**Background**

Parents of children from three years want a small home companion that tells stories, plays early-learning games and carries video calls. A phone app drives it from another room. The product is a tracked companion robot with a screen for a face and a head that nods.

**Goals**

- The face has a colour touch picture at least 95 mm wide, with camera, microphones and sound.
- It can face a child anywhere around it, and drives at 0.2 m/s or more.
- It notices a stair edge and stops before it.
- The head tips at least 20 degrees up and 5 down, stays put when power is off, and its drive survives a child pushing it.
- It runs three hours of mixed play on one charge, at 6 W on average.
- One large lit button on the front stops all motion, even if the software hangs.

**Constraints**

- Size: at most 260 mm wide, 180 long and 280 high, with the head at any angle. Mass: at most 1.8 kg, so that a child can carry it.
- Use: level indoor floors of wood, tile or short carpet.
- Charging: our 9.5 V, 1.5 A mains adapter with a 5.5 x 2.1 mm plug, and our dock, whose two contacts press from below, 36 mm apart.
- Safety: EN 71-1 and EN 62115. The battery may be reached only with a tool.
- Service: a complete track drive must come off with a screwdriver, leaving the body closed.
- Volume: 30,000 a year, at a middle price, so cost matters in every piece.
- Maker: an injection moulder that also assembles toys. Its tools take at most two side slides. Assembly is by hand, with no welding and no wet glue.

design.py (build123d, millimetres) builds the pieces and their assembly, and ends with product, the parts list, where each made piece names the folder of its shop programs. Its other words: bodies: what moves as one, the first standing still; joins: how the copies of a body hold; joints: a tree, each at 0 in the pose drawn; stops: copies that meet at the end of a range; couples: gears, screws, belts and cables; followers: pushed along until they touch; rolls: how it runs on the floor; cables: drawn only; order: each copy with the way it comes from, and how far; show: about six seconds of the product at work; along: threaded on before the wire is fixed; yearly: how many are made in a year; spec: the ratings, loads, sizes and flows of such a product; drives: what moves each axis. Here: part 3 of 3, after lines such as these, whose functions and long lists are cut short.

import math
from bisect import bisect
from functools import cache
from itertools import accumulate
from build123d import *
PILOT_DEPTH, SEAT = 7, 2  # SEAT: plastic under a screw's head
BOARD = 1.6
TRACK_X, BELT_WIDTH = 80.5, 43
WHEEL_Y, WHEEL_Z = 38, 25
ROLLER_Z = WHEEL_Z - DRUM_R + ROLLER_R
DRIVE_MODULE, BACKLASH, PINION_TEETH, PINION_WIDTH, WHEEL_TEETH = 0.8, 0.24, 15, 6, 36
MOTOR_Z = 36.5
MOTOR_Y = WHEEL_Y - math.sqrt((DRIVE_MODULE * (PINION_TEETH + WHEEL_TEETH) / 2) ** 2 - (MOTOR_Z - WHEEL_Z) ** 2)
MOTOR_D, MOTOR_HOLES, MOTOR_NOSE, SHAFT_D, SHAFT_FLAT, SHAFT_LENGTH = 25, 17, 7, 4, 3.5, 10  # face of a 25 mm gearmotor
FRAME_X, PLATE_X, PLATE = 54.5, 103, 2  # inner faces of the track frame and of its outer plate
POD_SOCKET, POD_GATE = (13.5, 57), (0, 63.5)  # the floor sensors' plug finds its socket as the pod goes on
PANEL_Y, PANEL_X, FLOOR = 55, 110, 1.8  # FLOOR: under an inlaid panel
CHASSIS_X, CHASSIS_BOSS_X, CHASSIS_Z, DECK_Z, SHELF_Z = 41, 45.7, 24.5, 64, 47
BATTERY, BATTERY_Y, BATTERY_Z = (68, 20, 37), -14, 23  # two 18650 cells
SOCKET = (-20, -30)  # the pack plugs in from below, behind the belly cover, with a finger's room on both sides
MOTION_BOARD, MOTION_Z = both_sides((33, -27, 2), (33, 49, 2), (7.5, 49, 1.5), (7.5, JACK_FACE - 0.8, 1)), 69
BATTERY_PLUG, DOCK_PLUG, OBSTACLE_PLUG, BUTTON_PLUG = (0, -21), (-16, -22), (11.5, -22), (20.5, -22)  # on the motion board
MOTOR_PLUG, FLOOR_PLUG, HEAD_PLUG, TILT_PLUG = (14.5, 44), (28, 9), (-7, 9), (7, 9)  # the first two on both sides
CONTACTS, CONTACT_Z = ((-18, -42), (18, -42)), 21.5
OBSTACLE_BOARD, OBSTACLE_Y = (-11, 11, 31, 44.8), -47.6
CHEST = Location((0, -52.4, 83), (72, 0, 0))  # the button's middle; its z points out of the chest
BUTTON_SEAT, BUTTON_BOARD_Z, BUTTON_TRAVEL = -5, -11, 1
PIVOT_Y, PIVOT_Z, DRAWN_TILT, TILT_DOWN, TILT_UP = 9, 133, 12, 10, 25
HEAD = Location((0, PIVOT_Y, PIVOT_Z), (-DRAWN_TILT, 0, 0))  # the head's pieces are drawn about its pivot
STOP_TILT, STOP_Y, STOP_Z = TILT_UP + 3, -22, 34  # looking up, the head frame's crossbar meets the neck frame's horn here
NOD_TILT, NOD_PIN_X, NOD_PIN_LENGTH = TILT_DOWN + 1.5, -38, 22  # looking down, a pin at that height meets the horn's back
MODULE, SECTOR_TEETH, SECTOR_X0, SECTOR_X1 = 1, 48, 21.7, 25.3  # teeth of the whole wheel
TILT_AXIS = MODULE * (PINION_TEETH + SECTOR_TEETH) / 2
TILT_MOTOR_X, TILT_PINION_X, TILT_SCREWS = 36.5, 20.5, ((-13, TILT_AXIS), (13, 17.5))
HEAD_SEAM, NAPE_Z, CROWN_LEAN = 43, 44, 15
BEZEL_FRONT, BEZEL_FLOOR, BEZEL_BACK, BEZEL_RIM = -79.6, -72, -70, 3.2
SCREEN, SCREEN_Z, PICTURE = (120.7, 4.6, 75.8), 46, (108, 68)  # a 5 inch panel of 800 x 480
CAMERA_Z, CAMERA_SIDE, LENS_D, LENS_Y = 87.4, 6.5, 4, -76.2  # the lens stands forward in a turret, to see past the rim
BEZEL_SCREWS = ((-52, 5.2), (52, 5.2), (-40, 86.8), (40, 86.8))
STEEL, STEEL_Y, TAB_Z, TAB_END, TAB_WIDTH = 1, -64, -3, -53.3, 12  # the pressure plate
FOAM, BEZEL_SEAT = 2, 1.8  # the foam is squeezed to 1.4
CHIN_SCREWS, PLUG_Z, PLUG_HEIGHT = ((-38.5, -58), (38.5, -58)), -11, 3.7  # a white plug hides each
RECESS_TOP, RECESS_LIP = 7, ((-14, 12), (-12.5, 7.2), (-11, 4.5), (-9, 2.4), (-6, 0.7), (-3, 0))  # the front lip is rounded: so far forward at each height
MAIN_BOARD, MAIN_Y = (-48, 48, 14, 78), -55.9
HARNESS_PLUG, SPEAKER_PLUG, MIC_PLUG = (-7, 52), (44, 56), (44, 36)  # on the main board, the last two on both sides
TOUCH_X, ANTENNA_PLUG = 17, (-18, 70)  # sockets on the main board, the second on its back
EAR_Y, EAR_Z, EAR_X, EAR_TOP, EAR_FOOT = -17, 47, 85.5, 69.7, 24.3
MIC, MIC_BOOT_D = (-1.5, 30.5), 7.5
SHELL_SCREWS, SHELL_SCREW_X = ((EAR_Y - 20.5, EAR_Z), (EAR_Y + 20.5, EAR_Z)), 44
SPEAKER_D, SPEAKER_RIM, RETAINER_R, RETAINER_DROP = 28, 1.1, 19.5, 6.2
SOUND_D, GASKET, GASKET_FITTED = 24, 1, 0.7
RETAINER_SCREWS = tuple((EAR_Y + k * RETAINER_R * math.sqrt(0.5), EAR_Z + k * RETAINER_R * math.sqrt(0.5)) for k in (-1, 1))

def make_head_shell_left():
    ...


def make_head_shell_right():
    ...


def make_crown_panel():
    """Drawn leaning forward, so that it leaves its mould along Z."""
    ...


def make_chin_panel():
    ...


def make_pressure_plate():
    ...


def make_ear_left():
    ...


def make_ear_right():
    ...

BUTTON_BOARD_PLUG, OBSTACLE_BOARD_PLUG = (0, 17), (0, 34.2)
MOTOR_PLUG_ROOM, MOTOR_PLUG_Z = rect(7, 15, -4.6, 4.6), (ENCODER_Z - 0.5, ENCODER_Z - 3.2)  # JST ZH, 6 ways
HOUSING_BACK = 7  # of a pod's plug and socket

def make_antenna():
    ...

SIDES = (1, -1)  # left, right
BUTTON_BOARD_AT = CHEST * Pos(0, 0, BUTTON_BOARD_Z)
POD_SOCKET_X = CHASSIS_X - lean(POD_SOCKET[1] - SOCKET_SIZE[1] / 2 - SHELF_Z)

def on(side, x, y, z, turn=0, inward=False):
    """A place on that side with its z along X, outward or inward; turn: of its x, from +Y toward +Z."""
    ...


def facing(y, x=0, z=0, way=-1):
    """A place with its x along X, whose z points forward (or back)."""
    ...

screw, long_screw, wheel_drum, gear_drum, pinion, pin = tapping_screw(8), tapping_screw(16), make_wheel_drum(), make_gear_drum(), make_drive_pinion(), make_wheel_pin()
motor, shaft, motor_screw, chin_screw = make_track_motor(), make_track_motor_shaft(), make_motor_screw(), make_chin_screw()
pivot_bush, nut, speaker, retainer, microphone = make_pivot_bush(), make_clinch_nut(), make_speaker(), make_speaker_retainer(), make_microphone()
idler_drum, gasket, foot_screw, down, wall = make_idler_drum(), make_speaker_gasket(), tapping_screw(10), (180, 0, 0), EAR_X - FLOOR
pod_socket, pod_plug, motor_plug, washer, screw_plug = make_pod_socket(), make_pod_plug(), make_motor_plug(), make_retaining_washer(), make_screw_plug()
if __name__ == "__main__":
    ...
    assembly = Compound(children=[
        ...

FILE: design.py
        HEAD * facing(STEEL_Y + STEEL) * make_pressure_plate(),  # Pressure plate-1
        *[HEAD * Location((x, y, TAB_Z + STEEL)) * nut for x, y in CHIN_SCREWS],  # Clinch nut
        *[HEAD * facing(STEEL_Y + STEEL + BEZEL_SEAT, x, z, 1) * screw for x, z in BEZEL_SCREWS],  # Bezel screw
        HEAD * make_chin_panel(),  # Chin panel-1
        *[HEAD * Location((x, y, TAB_Z - SEAT), down) * chin_screw for x, y in CHIN_SCREWS],  # Chin screw
        *[HEAD * Location((x, y, PLUG_Z)) * screw_plug for x, y in CHIN_SCREWS],  # Screw plug
        HEAD * make_antenna(),  # Antenna-1
        HEAD * Rot(-CROWN_LEAN, 0, 0) * make_crown_panel(),  # Crown panel-1
        HEAD * make_head_shell_left(),  # Head shell left-1
        HEAD * make_head_shell_right(),  # Head shell right-1
        *[HEAD * on(side, SHELL_SCREW_X + SEAT, y, z) * screw for side in SIDES for y, z in SHELL_SCREWS],  # Head shell screw
        *[HEAD * on(side, wall - GASKET, EAR_Y, EAR_Z) * gasket for side in SIDES],  # Speaker gasket
        *[HEAD * on(side, wall - GASKET_FITTED, EAR_Y, EAR_Z) * speaker for side in SIDES],  # Speaker
        *[HEAD * on(side, wall, EAR_Y, EAR_Z, 45) * retainer for side in SIDES],  # Speaker retainer
        *[HEAD * on(side, wall - RETAINER_DROP - SEAT, y, z, 0, True) * screw for side in SIDES for y, z in RETAINER_SCREWS],  # Retainer screw
        *[HEAD * on(side, wall, *MIC) * microphone for side in SIDES],  # Microphone
        HEAD * make_ear_left(),  # Ear left-1
        HEAD * make_ear_right(),  # Ear right-1
    ])


# ---------------------------------------------------------------- product
def copies(name, *numbers):
    return [f"{name}-{n}" for n in numbers or (1,)]


def some(name, count, k=0):
    """The k-th run of so many copies."""
    return copies(name, *range(k * count + 1, (k + 1) * count + 1))


def made(material, finish, *names):
    return {name: {"folder": name.lower().replace(" ", "_"), "material": material, "finish": finish} for name in names}


def bought(what, material, finish, grams, **more):
    return {"bought": what, "material": material, "finish": finish, "grams": grams, **more}


def at(place, x=0, y=0, z=0):
    return [round(v, 3) for v in (place * Pos(x, y, z)).position]


def way(place, x=0, y=0, z=0):
    return [round(b - a, 3) for a, b in zip(at(place), at(place, x, y, z))]


def put(names, start, travel):
    return {"put": names, "from": list(start), "travel": travel}


def built(name, steps, start, travel):
    return [{"group": name, "steps": steps}, put([f"@{name}"], start, travel)]


UP, DOWN, LEFT, RIGHT = (0, 0, 1), (0, 0, -1), (1, 0, 0), (-1, 0, 0)
HEAD_UP, HEAD_DOWN, HEAD_FRONT, HEAD_BACK = way(HEAD, z=1), way(HEAD, z=-1), way(HEAD, y=-1), way(HEAD, y=1)
CHEST_OUT, CHEST_IN = way(CHEST, z=1), way(CHEST, z=-1)
NAMES = ("left", "right")
TRACK_MOTOR = "gear motor 25 mm, 7.4 V 0.9 A stall, 31:1, 225 rpm, 0.04 N m, with Hall encoder and suppression capacitors"
TILT_MOTOR = "worm gear motor 7.4 V 0.5 A stall, 190:1, 30 rpm, 0.125 N m, with slip clutch and potentiometer"
SWITCH = "long-travel tactile switch 6 x 6 x 5, surface mount, 5 N, stroke 1.3"


def pod_steps(k):
    out, back, n, name = (SIDES[k], 0, 0), (-SIDES[k], 0, 0), k + 1, NAMES[k]
    half = lambda drum, bush, start: built(drum.lower().replace("-", " "), [{"put": [drum]}, put(copies("Wheel bush", bush), start, 6)], out, 50)
    pod = [  # built and tested on the bench
        {"put": copies(f"Track frame {name}")}, put(some("Wheel pin", 3, k), out, 12), put(copies("Pod plug", n), back, 12),
        put([f"Track gearmotor-{n}", f"Track gearmotor shaft-{n}"], back, 14), put(some("Motor screw", 2, k), out, 16), put(copies("Drive pinion", n), out, 10),
        *half(f"Gear drum-{n}", 2 * k + 1, back), *half(f"Idler drum-{n}", 2 * k + 5, back), put(copies("Road roller", 2 * k + 1), out, 45),
        put(copies("Track belt", n), out, 55),
        *half(f"Wheel drum-{n}", 2 * k + 2, out), *half(f"Wheel drum-{n + 2}", 2 * k + 6, out), put(copies("Road roller", 2 * k + 2), out, 30),
        put(some("Drum screw", 2, k) + some("Drum screw", 2, k + 2), out, 28),
        put(copies("Track plate", n), out, 14), put(some("Track plate screw", 3, k), out, 12),
        put(some("Floor sensor", 2, k), out, 5), put(some("Floor sensor screw", 2, k), out, 12),
        put(copies("Pod outer shell", n), out, 32), put(some("Pod screw", 4, k), out, 14), put(copies("Pod top cover", n), back, 55), put(copies("Pod inner shell", n), back, 80),
        put(copies("Motor plug", n), (0, 1, 0), 10)]  # on its leads, which hang out of the torso
    return [*built(f"{name} pod", pod, out, 50), put(some("Track frame screw", 3, k), out, 80), put(copies("Pod side panel", n), out, 14)]


def shell_steps(k):
    out, back, n = (SIDES[k], 0, 0), (-SIDES[k], 0, 0), k + 1
    return [*built(f"{NAMES[k]} head shell", [
        {"put": copies(f"Head shell {NAMES[k]}")}, put(copies("Microphone", n), back, 45), put(copies("Speaker gasket", n), back, 45), put(copies("Speaker", n), back, 45),
        put(copies("Speaker retainer", n), back, 45), put(some("Retainer screw", 2, k), back, 45)], out, 40), put(some("Head shell screw", 2, k), out, 55)]


def hinge(name, y, z, side, on="body"):
    return {"name": name, "type": "hinge", "on": on, "moves": name, "at": [side * TRACK_X, y, z], "axis": [1, 0, 0]}


FLAT_Y = MAIN_Y - BOARD - 0.15


def wire(d, colour, points, body, fixed):
    """Straight runs through the points, joined by bends of 3.2 diameters. The first points (fixed) stay on the body."""
    runs = [(b - a).normalized() for a, b in zip(points, points[1:])]
    through = [(0, points[0], runs[0])]
    for k, (before, after) in enumerate(zip(runs, runs[1:]), 1):
        leg = 3.2 * d * math.tan(math.radians(before.get_angle(after)) / 2)
        through += [(k, points[k] - before * leg, before), (k, points[k] + after * leg, after)] if leg > d else [(k, points[k], (before + after).normalized())]
    through.append((len(runs), points[-1], runs[-1]))
    return {"d": d, "finish": f"{colour} plastic", "through": [["body" if k < fixed else body, [round(v, 2) for v in p], [round(v, 3) for v in run]] for k, p, run in through]}


def cable(d, colours, across, *way_points, body="body", fixed=0):
    """Cores side by side; across: how they lie at the start. Points on the head are in its own coordinates."""
    points = [Vector(at(HEAD, *p) if body == "head" and k >= fixed else p) for k, p in enumerate(way_points)]
    runs = [(b - a).normalized() for a, b in zip(points, points[1:])]
    side = Vector(way(HEAD, *across) if body == "head" and not fixed else across)
    side, offsets = (side - runs[0] * side.dot(runs[0])).normalized() * (d + 0.1), []
    for before, after in zip([runs[0], *runs], [*runs, runs[-1]]):
        mitre = (before + after).normalized()
        offsets.append(side - before * (side.dot(mitre) / before.dot(mitre)))
        side -= mitre * (2 * side.dot(mitre))
    colours = colours.split()
    return [wire(d, colour, [p + offset * (k - (len(colours) - 1) / 2) for p, offset in zip(points, offsets)], body, fixed) for k, colour in enumerate(colours)]


def over(plug, z, dx=0, dy=0):
    """Down into a socket of the motion board, from that height."""
    return (plug[0] + dx, plug[1] + dy, z), (plug[0] + dx, plug[1] + dy, MOTION_Z + BOARD)


def to_main_board(plug, side, d):
    """Sideways into a socket at the main board's edge."""
    return ((side * x, MAIN_Y - BOARD - d / 2, plug[1]) for x in (plug[0] + 13, plug[0] + 2))


def slack(side, y, z):
    """A loop that lets a head shell come off while its leads are plugged in."""
    return (side * 68, y, z), (side * 68, 24, z), (side * 60, 24, z)


def fold(start, turn, end, x=0):
    """A flat cable's slack, behind the main board, between these heights."""
    return (x, -50, start), (x, -50, turn), (x, -53.5, turn), (x, -53.5, end), (x, FLAT_Y, end)


def screen_cable(x):
    return cable(0.3, "#c88a2c", LEFT, (x, BEZEL_BACK + SCREEN[1], 14), (x, -61, 14), (x, -61, 10), *fold(10, 28, MAIN_BOARD[2] - 1.6, x), (x, FLAT_Y, MAIN_BOARD[2] + 2), body="head")


def floor_lead(side, end):
    """From a sensor's hood, through the slot in the track plate, to the pod's plug."""
    x, (y, z), apart = side * (PLATE_X + PLATE + 1.3), POD_SOCKET, 1.1 * end
    return cable(0.6, "red black white", UP, (x, end * 51.5, 24), (x, end * 44, 29), (x, end * 29, 46), (x, apart, 47), (x, apart, z), (side * 96, apart, z), (side * 76, y + apart, z),
                 (side * (FRAME_X + HOUSING_BACK), y + apart, z))


def side_cables(side):
    tail, wall, floor_x = side * (FRAME_X + sum(MOTOR_PLUG_Z) / 2), EAR_X - FLOOR, side * FLOOR_PLUG[0]
    return [*cable(0.9, "red black brown blue yellow green", UP, (tail, MOTOR_Y + MOTOR_PLUG_ROOM[1][0], MOTOR_Z), (tail, 40, MOTOR_Z), (side * 34, 40, MOTOR_Z), (side * 34, 47, MOTOR_Z),
                   (side * 11, 47, MOTOR_Z), (side * 11, 54, MOTOR_Z), (side * 22, 54, MOTOR_Z), (side * 22, 55, 48),
                   (side * MOTOR_PLUG[0], 54, 66), (side * MOTOR_PLUG[0], 54, 84), *over((side * MOTOR_PLUG[0], MOTOR_PLUG[1]), 84)),
            *floor_lead(side, -1), *floor_lead(side, 1),
            *cable(0.7, "red black yellow white", UP, (side * (POD_SOCKET_X - HOUSING_BACK), *POD_SOCKET), (floor_x, *POD_SOCKET), (floor_x, 53, POD_SOCKET[1]), (floor_x, 53, 80),
                   *over((floor_x, FLOOR_PLUG[1]), 80)),
            *cable(0.9, "red black", UP, (side * (wall - GASKET_FITTED - 3.1), EAR_Y, SPEAKER_PLUG[1]), *slack(side, EAR_Y, SPEAKER_PLUG[1]), *to_main_board(SPEAKER_PLUG, side, 0.9), body="head"),
            *cable(0.7, "red black", UP, (side * (wall - 3.6), *MIC), *slack(side, *MIC), *to_main_board(MIC_PLUG, side, 0.7), body="head")]

# Rails
#   7.4 V, 3 A at most: battery pack > plug and socket > J1, 3 A resettable fuse, reverse transistor; feeds the three DRV8837 bridges (1.8 A each) and, off the charger, the system rail
#   9.5 V, 1.5 A: mains adapter > charging socket J11, or dock > charging contacts > J2; 2 A resettable fuse; 0.7 A to the BQ24005 charger, which the pack's thermistor stops
#   system rail, 0.7 A: from the 9.5 V by a diode while that is there, else from the pack by a transistor; so the pack charges in full with the face lit
#   3.3 V, 0.03 A: AP2204 from the system rail, always on; controller, the bridges' logic, button and its lamps
#   5 V, 2 A: AP63205 from the system rail, switched by the controller > J9, neck harness, main board
#   3.3 V, 0.15 A: AP2112, from the 5 V; encoders, potentiometer, floor and obstacle sensors
#   on the main board, from the 5 V: 3.8 V, 2 A, processor module; 19 V, 0.04 A, backlight; 2.8, 1.8 and 1.2 V, screen and camera; a quiet 2.8 V, microphones; 3.3 V, level shifter
# Motors and inputs
#   track motors, 0.25 A running and 0.9 A at stall: bridges U5, U6, each behind a 0.35 A resettable fuse, and their Hall encoders to the controller; six cores each, J5, J6
#   tilt motor, 0.5 A at stall: bridge U7 behind a 0.2 A resettable fuse, and its potentiometer to the controller; five cores up the neck, J10. No brakes, no fan
#   floor sensors, by pod plug and socket to J7, J8, and obstacle board J3: pulsed emitters, analogue inputs
#   chest button J4, without firmware: a press puts the bridges to sleep, and 5 s of it reset the controller, which leaves them and the 5 V off
#   speakers: one PAM8302 each; microphones, screen, touch sensor, camera and antenna: the processor module
CABLES = [
    *cable(1.4, "red yellow black", LEFT, (*SOCKET, SHELF_Z - 13), (*SOCKET, 26), (-9, SOCKET[1], 26), (-9, SOCKET[1], 40), (-9, BATTERY_Y - BATTERY[1] / 2, 40)),
    *cable(1.4, "red yellow black", LEFT, (*SOCKET, SHELF_Z + 8), (*SOCKET, 90), *over(BATTERY_PLUG, 90)),
    *cable(1.2, "red", LEFT, (*CONTACTS[0], CONTACT_Z + 8.5), (*CONTACTS[0], 35), (-15, -37.5, 42), (-15, -37.5, 56), (-15, -31, 66), (-15, -31, 83), *over(DOCK_PLUG, 83, -1)),
    *cable(1.2, "black", LEFT, (*CONTACTS[1], CONTACT_Z + 8.5), (*CONTACTS[1], 35), (17, -37.5, 42), (17, -37.5, 52), (17, -29, 52), (-12, -29, 52), (-13, -31, 83), *over(DOCK_PLUG, 83, 1)),
    *cable(0.7, "red black yellow white", LEFT, (0, OBSTACLE_Y + BOARD, OBSTACLE_BOARD_PLUG[1]), (0, -37.5, OBSTACLE_BOARD_PLUG[1]), (0, -37.5, 39), (OBSTACLE_PLUG[0], -37.5, 42),
           (OBSTACLE_PLUG[0], -37.5, 57), (OBSTACLE_PLUG[0], -31, 66), (OBSTACLE_PLUG[0], -31, 80), *over(OBSTACLE_PLUG, 80)),
    *cable(0.7, "red black yellow white", LEFT, at(BUTTON_BOARD_AT, 0, BUTTON_BOARD_PLUG[1] + 2, 0.35), at(BUTTON_BOARD_AT, 0, 26, 0.35), (0, -26, 104), *over(BUTTON_PLUG, 92)),
    *side_cables(1), *side_cables(-1),
    *cable(1.2, "red black yellow white", LEFT, (*HEAD_PLUG, MOTION_Z + BOARD), (HEAD_PLUG[0], PIVOT_Y, PIVOT_Z), (HARNESS_PLUG[0], -5, 34), (HARNESS_PLUG[0], -10, HARNESS_PLUG[1]),
           (HARNESS_PLUG[0], MAIN_Y, HARNESS_PLUG[1]), body="head", fixed=2),
    *cable(0.9, "red black brown blue white", LEFT, (*TILT_PLUG, MOTION_Z + BOARD), (TILT_PLUG[0], PIVOT_Y, PIVOT_Z), (TILT_PLUG[0], -5, 34), (TILT_PLUG[0], -6, 52), (TILT_PLUG[0], 30, 52),
           (TILT_MOTOR_X + 8, 35, 52), (TILT_MOTOR_X + 8, 35, TILT_AXIS + 7.75), body="head", fixed=2),
    *screen_cable(0), *screen_cable(TOUCH_X),
    *cable(0.3, "#c88a2c", LEFT, (0, -66, CAMERA_Z + CAMERA_SIDE / 2), (0, -66, 92.6), *fold(92.6, 66, MAIN_BOARD[3] + 2), (0, FLAT_Y, MAIN_BOARD[3] - 2), body="head"),  # and of the camera
    *cable(1.1, "grey", UP, (-14, 31.5, RECESS_TOP + 2.85), (-26, 31.5, RECESS_TOP + 2.85), (-26, 31.5, 48), (-26, -25, 62), (ANTENNA_PLUG[0], -40, ANTENNA_PLUG[1]),
           (ANTENNA_PLUG[0], MAIN_Y, ANTENNA_PLUG[1]), body="head"),  # coaxial lead of the antenna
]

product = {
    "name": "Tracked companion robot with screen face",
    "yearly": 30000,
    "pieces": {
        **made("ABS", "white plastic", "Head shell left", "Head shell right", "Crown panel", "Chin panel", "Neck cover", "Torso half left", "Torso half right",
               "Button surround", "Button cap", "Pod inner shell", "Pod outer shell", "Pod top cover"),
        **made("ABS", "black plastic", "Bezel", "Ear left", "Ear right", "Chest strip", "Flank insert", "Pod side panel", "Chassis", "Belly cover", "Speaker retainer"),
        **made("PC", "black plastic", "Sensor panel"),
        **made("PC", "#8a938c plastic", "Light ring"),
        **made("PC-ABS", "white plastic", "Head frame"),
        **made("PC-ABS", "dark grey plastic", "Track frame left", "Track frame right", "Track plate"),
        **made("PA6-GF30", "black plastic", "Neck frame"),
        **made("PA6", "#e6dfc8 plastic", "Pinion", "Drive pinion"),
        **made("TPE", "white plastic", "Screw plug"),
        **made("acetal (POM)", "#d8d8d2 plastic", "Sector gear"),
        **made("acetal (POM)", "#3c3c3e plastic", "Gear drum", "Idler drum", "Wheel drum", "Road roller"),
        **made("rubber NR", "#8b8b89 rubber", "Track belt"),
        **made("foam", "dark grey foam", "Screen foam", "Battery pad", "Speaker gasket"),
        **made("galvanised steel DX51D", "zinc steel", "Pressure plate"),
        **made("stainless steel 303", "stainless steel", "Pivot"),
        **made("brass C260", "nickel", "Charging contact"),
        **made("FR4", "green", "Motion board", "Main board", "Button board"),
        **made("FR4", "black", "Obstacle board"),
        **{f"{name} screw": {"bought": "TAPPING 2.6x8"} for name in (
            "Motion board", "Sensor panel", "Torso", "Shoulder", "Button board", "Neck cover", "Pod", "Track plate", "Floor sensor", "Drum",
            "Tilt motor", "Main board", "Bezel", "Head shell", "Retainer")},
        "Neck frame screw": {"bought": "TAPPING 2.6x10"},
        "Pivot screw": {"bought": "TAPPING 2.6x16"},
        "Track frame screw": {"bought": "TAPPING 2.6x16"},
        "Belly screw": {"bought": "TAPPING 2.6x16"},
        "Retaining washer": bought("nylon retaining washer for a 2.6 screw, 4.7 x 0.5", "pa6", "white plastic", 0.01),
        "Motor screw": {"bought": "ISO7380 M3x6"},  # ordered with a nylon locking patch, as are the chin screws
        "Chin screw": {"bought": "ISO7045 M2.5x5"},
        "Clinch nut": {"bought": "CLINCH M2.5"},
        "Wheel pin": {"bought": "ISO2338 4x50"},
        "Stop pin": {"bought": "ISO2338 4x22"},
        "Wheel bush": bought("flanged sintered bush 4 x 8 x 4, flange 12 x 2", "sintered bronze SINT-A50, oil-soaked", "bronze, brass-coloured", 1.82),
        "Pivot bush": bought("flanged plain bush 6 x 8 x 4, flange 12, plastic", "acetal (POM)", "dark grey plastic", 0.22),
        "Pinion clip": bought("push-on retaining clip for a 4 mm shaft, 11.5 x 1.3", "spring steel", "blackened steel", 0.2),
        "Earth finger": bought("spring finger, surface mount, 6 high", "beryllium copper", "gold", 0.05, flexible=True),
        "Track gearmotor": bought(TRACK_MOTOR, "steel", "zinc steel", 68, threads=[
            {"male": False, "d": 3, "pitch": 0.5, "from": [k * MOTOR_HOLES / 2, 0, 0], "to": [k * MOTOR_HOLES / 2, 0, -5]} for k in (-1, 1)]),
        "Track gearmotor shaft": bought(TRACK_MOTOR, "steel", "steel", 2),
        "Tilt gearmotor": bought(TILT_MOTOR, "steel", "zinc steel", 34),
        "Tilt gearmotor shaft": bought(TILT_MOTOR, "steel", "steel", 2),
        "Battery pack": bought("lithium-ion battery pack, two 18650 cells, 7.4 V 2.6 Ah, with protection circuit and thermistor", "PVC", "#2f62b5 plastic", 98),
        "Battery socket": bought("panel socket with snap wings, 3 ways at 2.5, 3 A, on a lead", "pa6", "black plastic", 0.6),
        "Battery plug": bought("keyed plug, 3 ways at 2.5, 3 A, on the pack's lead", "pa6", "black plastic", 0.4),
        "Pod socket": bought("panel socket with snap wings, 4 ways at 1.5, 1 A, on a lead", "pa6", "black plastic", 0.7),
        "Pod plug": bought("blind-mate panel plug with snap wings, 4 ways at 1.5, 1 A, on the sensors' leads", "pa6", "black plastic", 0.7),
        "Motor plug": bought("keyed plug JST ZH, 6 ways at 1.5, 1 A, on a lead", "pa6", "white plastic", 0.2),
        "Charging socket": bought("DC socket 5.5 x 2.1 with switch contact, for a board, 2.5 A", "pbt", "black plastic", 1.65),
        "Antenna": bought("self-adhesive flex antenna 2.4 GHz, 35 x 9, with coaxial lead and U.FL plug", "PET", "black plastic", 0.5),
        "Screen": bought("5 inch LCD touch screen 800 x 480 with cover glass, MIPI, 1.2 W", "glass", "#4a8cf0 plastic", 78),
        "Camera": bought("camera module 2 megapixel, 6.5 x 6.5 with a 4 mm lens barrel, MIPI on a 24-way tail, 0.2 W", "PC", "black plastic", 0.6),
        "Processor module": bought("Android processor module with Wi-Fi and Bluetooth, 40.5 x 40.5 x 2.8, castellated, 1.8 W", "nickel silver", "nickel", 10),
        "Thermal pad": bought("thermal gap pad 20 x 20 x 3.5, 3 W/mK", "silicone", "#9db4c8 rubber", 4),
        "Speaker": bought("film-cone speaker 28 mm, 8 ohm, 1 W", "zinc steel", "black paint", 5.5),
        "Microphone": bought("electret microphone capsule 6 x 2.7 in a rubber boot, -42 dB", "rubber", "black rubber", 0.4),
        "Floor sensor": bought("reflective infrared floor sensor in a black hood, 3.3 V 20 mA, with a socket for its lead", "PC", "black plastic", 0.8),
        "Infrared emitter": bought("infrared LED 3 mm, 940 nm, 20 mA", "epoxy", "#9aa3b0 plastic", 0.1),
        "Infrared receiver": bought("infrared phototransistor 3 mm, 940 nm", "epoxy", "#202028 plastic", 0.1),
        "Tactile switch body": bought(SWITCH, "pa6", "black plastic", 0.25),
        "Tactile switch button": bought(SWITCH, "pom", "grey plastic", 0.05),
    },
    "bodies": {
        "body": ["Chassis-1"],
        "head": [*(f"{name}-1" for name in ("Head frame", "Tilt gearmotor", "Main board", "Processor module", "Thermal pad", "Earth finger", "Bezel", "Screen", "Camera", "Screen foam",
                                            "Pressure plate", "Chin panel", "Crown panel", "Head shell left", "Head shell right", "Ear left", "Ear right", "Stop pin", "Antenna")),
                 *(copy for name in ("Pivot bush", "Tilt motor screw", "Clinch nut", "Chin screw", "Screw plug", "Speaker", "Speaker gasket", "Speaker retainer", "Microphone") for copy in some(name, 2)),
                 *(copy for name in ("Main board screw", "Bezel screw", "Head shell screw", "Retainer screw") for copy in some(name, 4))],
        "tilt pinion": ["Pinion-1", "Tilt gearmotor shaft-1", "Pinion clip-1"],
        "button": ["Button cap-1"],
        "switch": ["Tactile switch button-1"],
        **{f"{name} track": [f"Gear drum-{k + 1}", f"Wheel drum-{k + 1}", *some("Wheel bush", 2, k), *some("Drum screw", 2, k)] for k, name in enumerate(NAMES)},
        **{f"{name} idler": [f"Idler drum-{k + 1}", f"Wheel drum-{k + 3}", *some("Wheel bush", 2, k + 2), *some("Drum screw", 2, k + 2)] for k, name in enumerate(NAMES)},
        **{f"{name} pinion": [f"Drive pinion-{k + 1}", f"Track gearmotor shaft-{k + 1}"] for k, name in enumerate(NAMES)},
        **{f"roller {n}": copies("Road roller", n) for n in (1, 2, 3, 4)},
    },
    "joins": [
        # Bushes and pinions are only pushed on lightly: a bush is kept by its flange, a pinion by its flat and by the drum or clip
        *([f"Wheel bush-{n + 1}", drum, "press"] for n, drum in enumerate(
            ("Gear drum-1", "Wheel drum-1", "Gear drum-2", "Wheel drum-2", "Idler drum-1", "Wheel drum-3", "Idler drum-2", "Wheel drum-4"))),
        *(join for n, name in enumerate(NAMES, 1) for join in (
            [f"Drive pinion-{n}", f"Track gearmotor shaft-{n}", "press"], [f"Pod side panel-{n}", f"Pod outer shell-{n}", "snap"],
            [f"Flank insert-{n}", f"Torso half {name}-1", "snap"], [f"Ear {name}-1", f"Head shell {name}-1", "snap"],
            [f"Pivot bush-{n}", "Head frame-1", "press"], [f"Clinch nut-{n}", "Pressure plate-1", "press"],
            [f"Microphone-{n}", f"Head shell {name}-1", "press"], [f"Charging contact-{n}", "Sensor panel-1", "press"],
            [f"Pod socket-{n}", "Chassis-1", "snap"], [f"Pod plug-{n}", f"Track frame {name}-1", "snap"], [f"Motor plug-{n}", f"Track gearmotor-{n}", "press"],
            [f"Retaining washer-{n}", f"Belly screw-{n}", "press"], [f"Screw plug-{n}", "Chin panel-1", "press"],
            *([pin, f"Track frame {name}-1", "press"] for pin in some("Wheel pin", 3, n - 1)))),
        ["Pinion-1", "Tilt gearmotor shaft-1", "press"], ["Pinion clip-1", "Tilt gearmotor shaft-1", "clamp"], ["Stop pin-1", "Head frame-1", "press"],
        ["Battery socket-1", "Chassis-1", "snap"], ["Battery plug-1", "Battery socket-1", "press"],  # this plug and the motors' are held by their contacts and come out by hand
        ["Processor module-1", "Main board-1", "solder"], ["Earth finger-1", "Main board-1", "solder"], ["Tactile switch body-1", "Button board-1", "solder"],
        ["Infrared emitter-1", "Obstacle board-1", "solder"], ["Infrared receiver-1", "Obstacle board-1", "solder"], ["Charging socket-1", "Motion board-1", "solder"],
        ["Battery pad-1", "Chassis-1", "glue"], ["Screen foam-1", "Pressure plate-1", "glue"], ["Thermal pad-1", "Processor module-1", "glue"],
        ["Antenna-1", "Chin panel-1", "glue"],  # self-adhesive, as are the gaskets
        *([f"Speaker gasket-{n}", f"Head shell {name}-1", "glue"] for n, name in enumerate(NAMES, 1)),
    ],
    "joints": [
        # The range is the controller's: the horn stops the head 3 degrees above it and 1.5 below, and the motor's clutch slips at the peak torque
        {"name": "head tilt", "type": "hinge", "on": "body", "moves": "head", "at": at(HEAD), "axis": [1, 0, 0], "range": [DRAWN_TILT - TILT_UP, DRAWN_TILT + TILT_DOWN]},
        {"name": "tilt pinion", "type": "hinge", "on": "head", "moves": "tilt pinion", "at": at(HEAD, TILT_PINION_X, 0, TILT_AXIS), "axis": [1, 0, 0]},
        *(hinge(f"{name} {part}", y, z, side) for name, side in zip(NAMES, SIDES)
          for part, y, z in (("track", WHEEL_Y, WHEEL_Z), ("idler", -WHEEL_Y, WHEEL_Z), ("pinion", MOTOR_Y, MOTOR_Z))),
        *(hinge(f"roller {n + 1}", 0, ROLLER_Z, SIDES[n // 2]) for n in range(4)),
        *({"name": name, "type": "slide", "on": "body", "moves": name, "at": at(CHEST), "axis": CHEST_IN, "range": [0, BUTTON_TRAVEL]} for name in ("button", "switch")),
    ],
    "stops": [{"joint": "head tilt", "at": DRAWN_TILT + NOD_TILT, "between": ["Stop pin-1", "Neck frame-1"]},
              {"joint": "head tilt", "at": DRAWN_TILT - STOP_TILT, "between": ["Head frame-1", "Neck frame-1"]},
              {"joint": "button", "at": 0, "between": ["Button cap-1", "Light ring-1"]},
              {"joint": "switch", "at": BUTTON_TRAVEL, "between": ["Tactile switch button-1", "Tactile switch body-1"]}],
    "followers": [{"joint": "switch", "between": ["Tactile switch button-1", "Button cap-1"], "toward": -1}],  # the switch's own spring returns the cap, and its stroke ends the cap's
    "couples": [
        {"follows": "tilt pinion", "drive": "head tilt", "ratio": SECTOR_TEETH / PINION_TEETH, "between": ["Pinion-1", "Sector gear-1"]},
        *({"follows": f"{name} pinion", "drive": f"{name} track", "ratio": -WHEEL_TEETH / PINION_TEETH, "between": [f"Drive pinion-{n}", f"Gear drum-{n}"]} for n, name in enumerate(NAMES, 1)),
        *({"follows": f"{name} idler", "drive": f"{name} track", "between": [f"Wheel drum-{n + 2}", f"Wheel drum-{n}"], "belt": f"Track belt-{n}"} for n, name in enumerate(NAMES, 1)),
        *({"follows": f"roller {2 * n - k}", "drive": f"{name} track", "between": [f"Road roller-{2 * n - k}", f"Wheel drum-{n}"], "belt": f"Track belt-{n}"}
          for n, name in enumerate(NAMES, 1) for k in (1, 0)),
    ],
    "drives": [
        {"joint": "head tilt", "by": ["Tilt gearmotor-1", "Tilt gearmotor shaft-1"], "rated": 0.35, "peak": 0.6, "speed": 55},
        *({"joint": f"{name} track", "by": [f"Track gearmotor-{n}", f"Track gearmotor shaft-{n}"], "rated": 0.08, "peak": 0.3, "speed": 560} for n, name in enumerate(NAMES, 1)),
    ],
    "rolls": {"along": [0, -1, 0], "wheels": [[f"{name} track", f"Wheel drum-{n}"] for n, name in enumerate(NAMES, 1)]},
    "cables": CABLES,
    "order": [
        {"put": ["Chassis-1"]}, put(["Battery pad-1"], DOWN, 42), put(["Battery socket-1"], DOWN, 32), put(["Pod socket-1"], LEFT, 14), put(["Pod socket-2"], RIGHT, 14),
        *built("motion board", [{"put": ["Motion board-1"]}, put(["Charging socket-1"], UP, 5)], UP, 22), put(some("Motion board screw", 4), UP, 12),
        put(["Neck frame-1"], UP, 10), put(some("Neck frame screw", 4), UP, 12), put(["Sector gear-1"], LEFT, 12),
        put(["Neck cover-1"], LEFT, 35), put(["Neck cover-2"], RIGHT, 35), put(some("Neck cover screw", 2), LEFT, 12), put(some("Neck cover screw", 2, 1), RIGHT, 12),
        *built("sensor panel", [
            {"put": ["Sensor panel-1"]}, put(some("Charging contact", 2), DOWN, 12),
            *built("obstacle board", [{"put": ["Obstacle board-1"]}, put(["Infrared emitter-1", "Infrared receiver-1"], (0, -1, 0), 6)], UP, 20)], DOWN, 25),
        put(some("Sensor panel screw", 2), DOWN, 16),
        put(["Torso half left-1"], LEFT, 55), put(some("Torso screw", 2), LEFT, 12), put(["Shoulder screw-1"], LEFT, 32),
        *built("chest strip", [
            {"put": ["Chest strip-1"]}, put(["Button surround-1"], CHEST_IN, 20), put(["Light ring-1"], CHEST_IN, 20), put(["Button cap-1"], CHEST_IN, 20),
            *built("button board", [{"put": ["Button board-1"]}, put(["Tactile switch body-1", "Tactile switch button-1"], CHEST_OUT, 6)], CHEST_IN, 15),
            put(some("Button board screw", 3), CHEST_IN, 12)], RIGHT, 70),
        put(["Torso half right-1"], RIGHT, 55), put(some("Torso screw", 2, 1), RIGHT, 12), put(["Shoulder screw-2"], RIGHT, 32),
        put(["Flank insert-1"], LEFT, 12), put(["Flank insert-2"], RIGHT, 12),
        *pod_steps(0), *pod_steps(1),
        *built("head core", [
            {"put": ["Head frame-1"]}, put(["Pivot bush-1"], LEFT, 6), put(["Pivot bush-2"], RIGHT, 6), put(["Stop pin-1"], RIGHT, 30),
            put(["Tilt gearmotor-1", "Tilt gearmotor shaft-1"], LEFT, 25), put(some("Tilt motor screw", 2), LEFT, 20), put(["Pinion-1"], RIGHT, 10), put(["Pinion clip-1"], RIGHT, 5),
            *built("main board", [{"put": ["Main board-1"]}, put(["Processor module-1", "Earth finger-1"], HEAD_FRONT, 5)], HEAD_FRONT, 12),
            put(some("Main board screw", 4), HEAD_FRONT, 12), put(["Thermal pad-1"], HEAD_FRONT, 5),
            *built("screen", [
                {"put": ["Bezel-1"]}, put(["Screen-1"], HEAD_BACK, 10), put(["Camera-1"], HEAD_BACK, 10),
                *built("pressure plate", [{"put": ["Pressure plate-1"]}, put(some("Clinch nut", 2), HEAD_UP, 4), put(["Screen foam-1"], HEAD_FRONT, 4)], HEAD_BACK, 6)], HEAD_FRONT, 15),
            put(some("Bezel screw", 4), HEAD_BACK, 26), *built("chin", [{"put": ["Chin panel-1"]}, put(["Antenna-1"], HEAD_UP, 40)], HEAD_DOWN, 70),
            put(some("Chin screw", 2), HEAD_DOWN, 15), put(some("Screw plug", 2), HEAD_DOWN, 8)], HEAD_UP, 55),
        put(["Pivot-1"], LEFT, 20), put(["Pivot-2"], RIGHT, 20), put(["Pivot screw-1"], LEFT, 25), put(["Pivot screw-2"], RIGHT, 25),
        *shell_steps(0), {"put": ["Crown panel-1"], "path": [[-5, 0, 0], way(HEAD, 0, 15, 55)]}, *shell_steps(1),
        put(["Ear left-1"], LEFT, 14), put(["Ear right-1"], RIGHT, 14),
        put(["Battery plug-1"], DOWN, 30), put(["Battery pack-1"], DOWN, 45),
        *built("belly cover", [{"put": ["Belly cover-1"]}, put(some("Belly screw", 2), DOWN, 20), put(some("Retaining washer", 2), UP, 10)], DOWN, 20),
    ],
    "show": [
        {"move": {"button": BUTTON_TRAVEL}, "seconds": 0.3}, {"move": {"button": 0}, "light": True, "seconds": 0.3},
        {"move": {"roll": 220, "head tilt": DRAWN_TILT + TILT_DOWN}, "seconds": 1.6}, {"move": {"head tilt": DRAWN_TILT - TILT_UP}, "seconds": 1.1},
        {"move": {"head tilt": DRAWN_TILT}, "seconds": 0.7}, {"move": {"head tilt": 0}, "seconds": 0.5}, {"move": {"roll": 0}, "seconds": 1.6},
    ],
    "spec": {"size": [232, None, 240], "grams": 1500, "volts": 7.4, "watts": 6, "run_hours": 3},
}
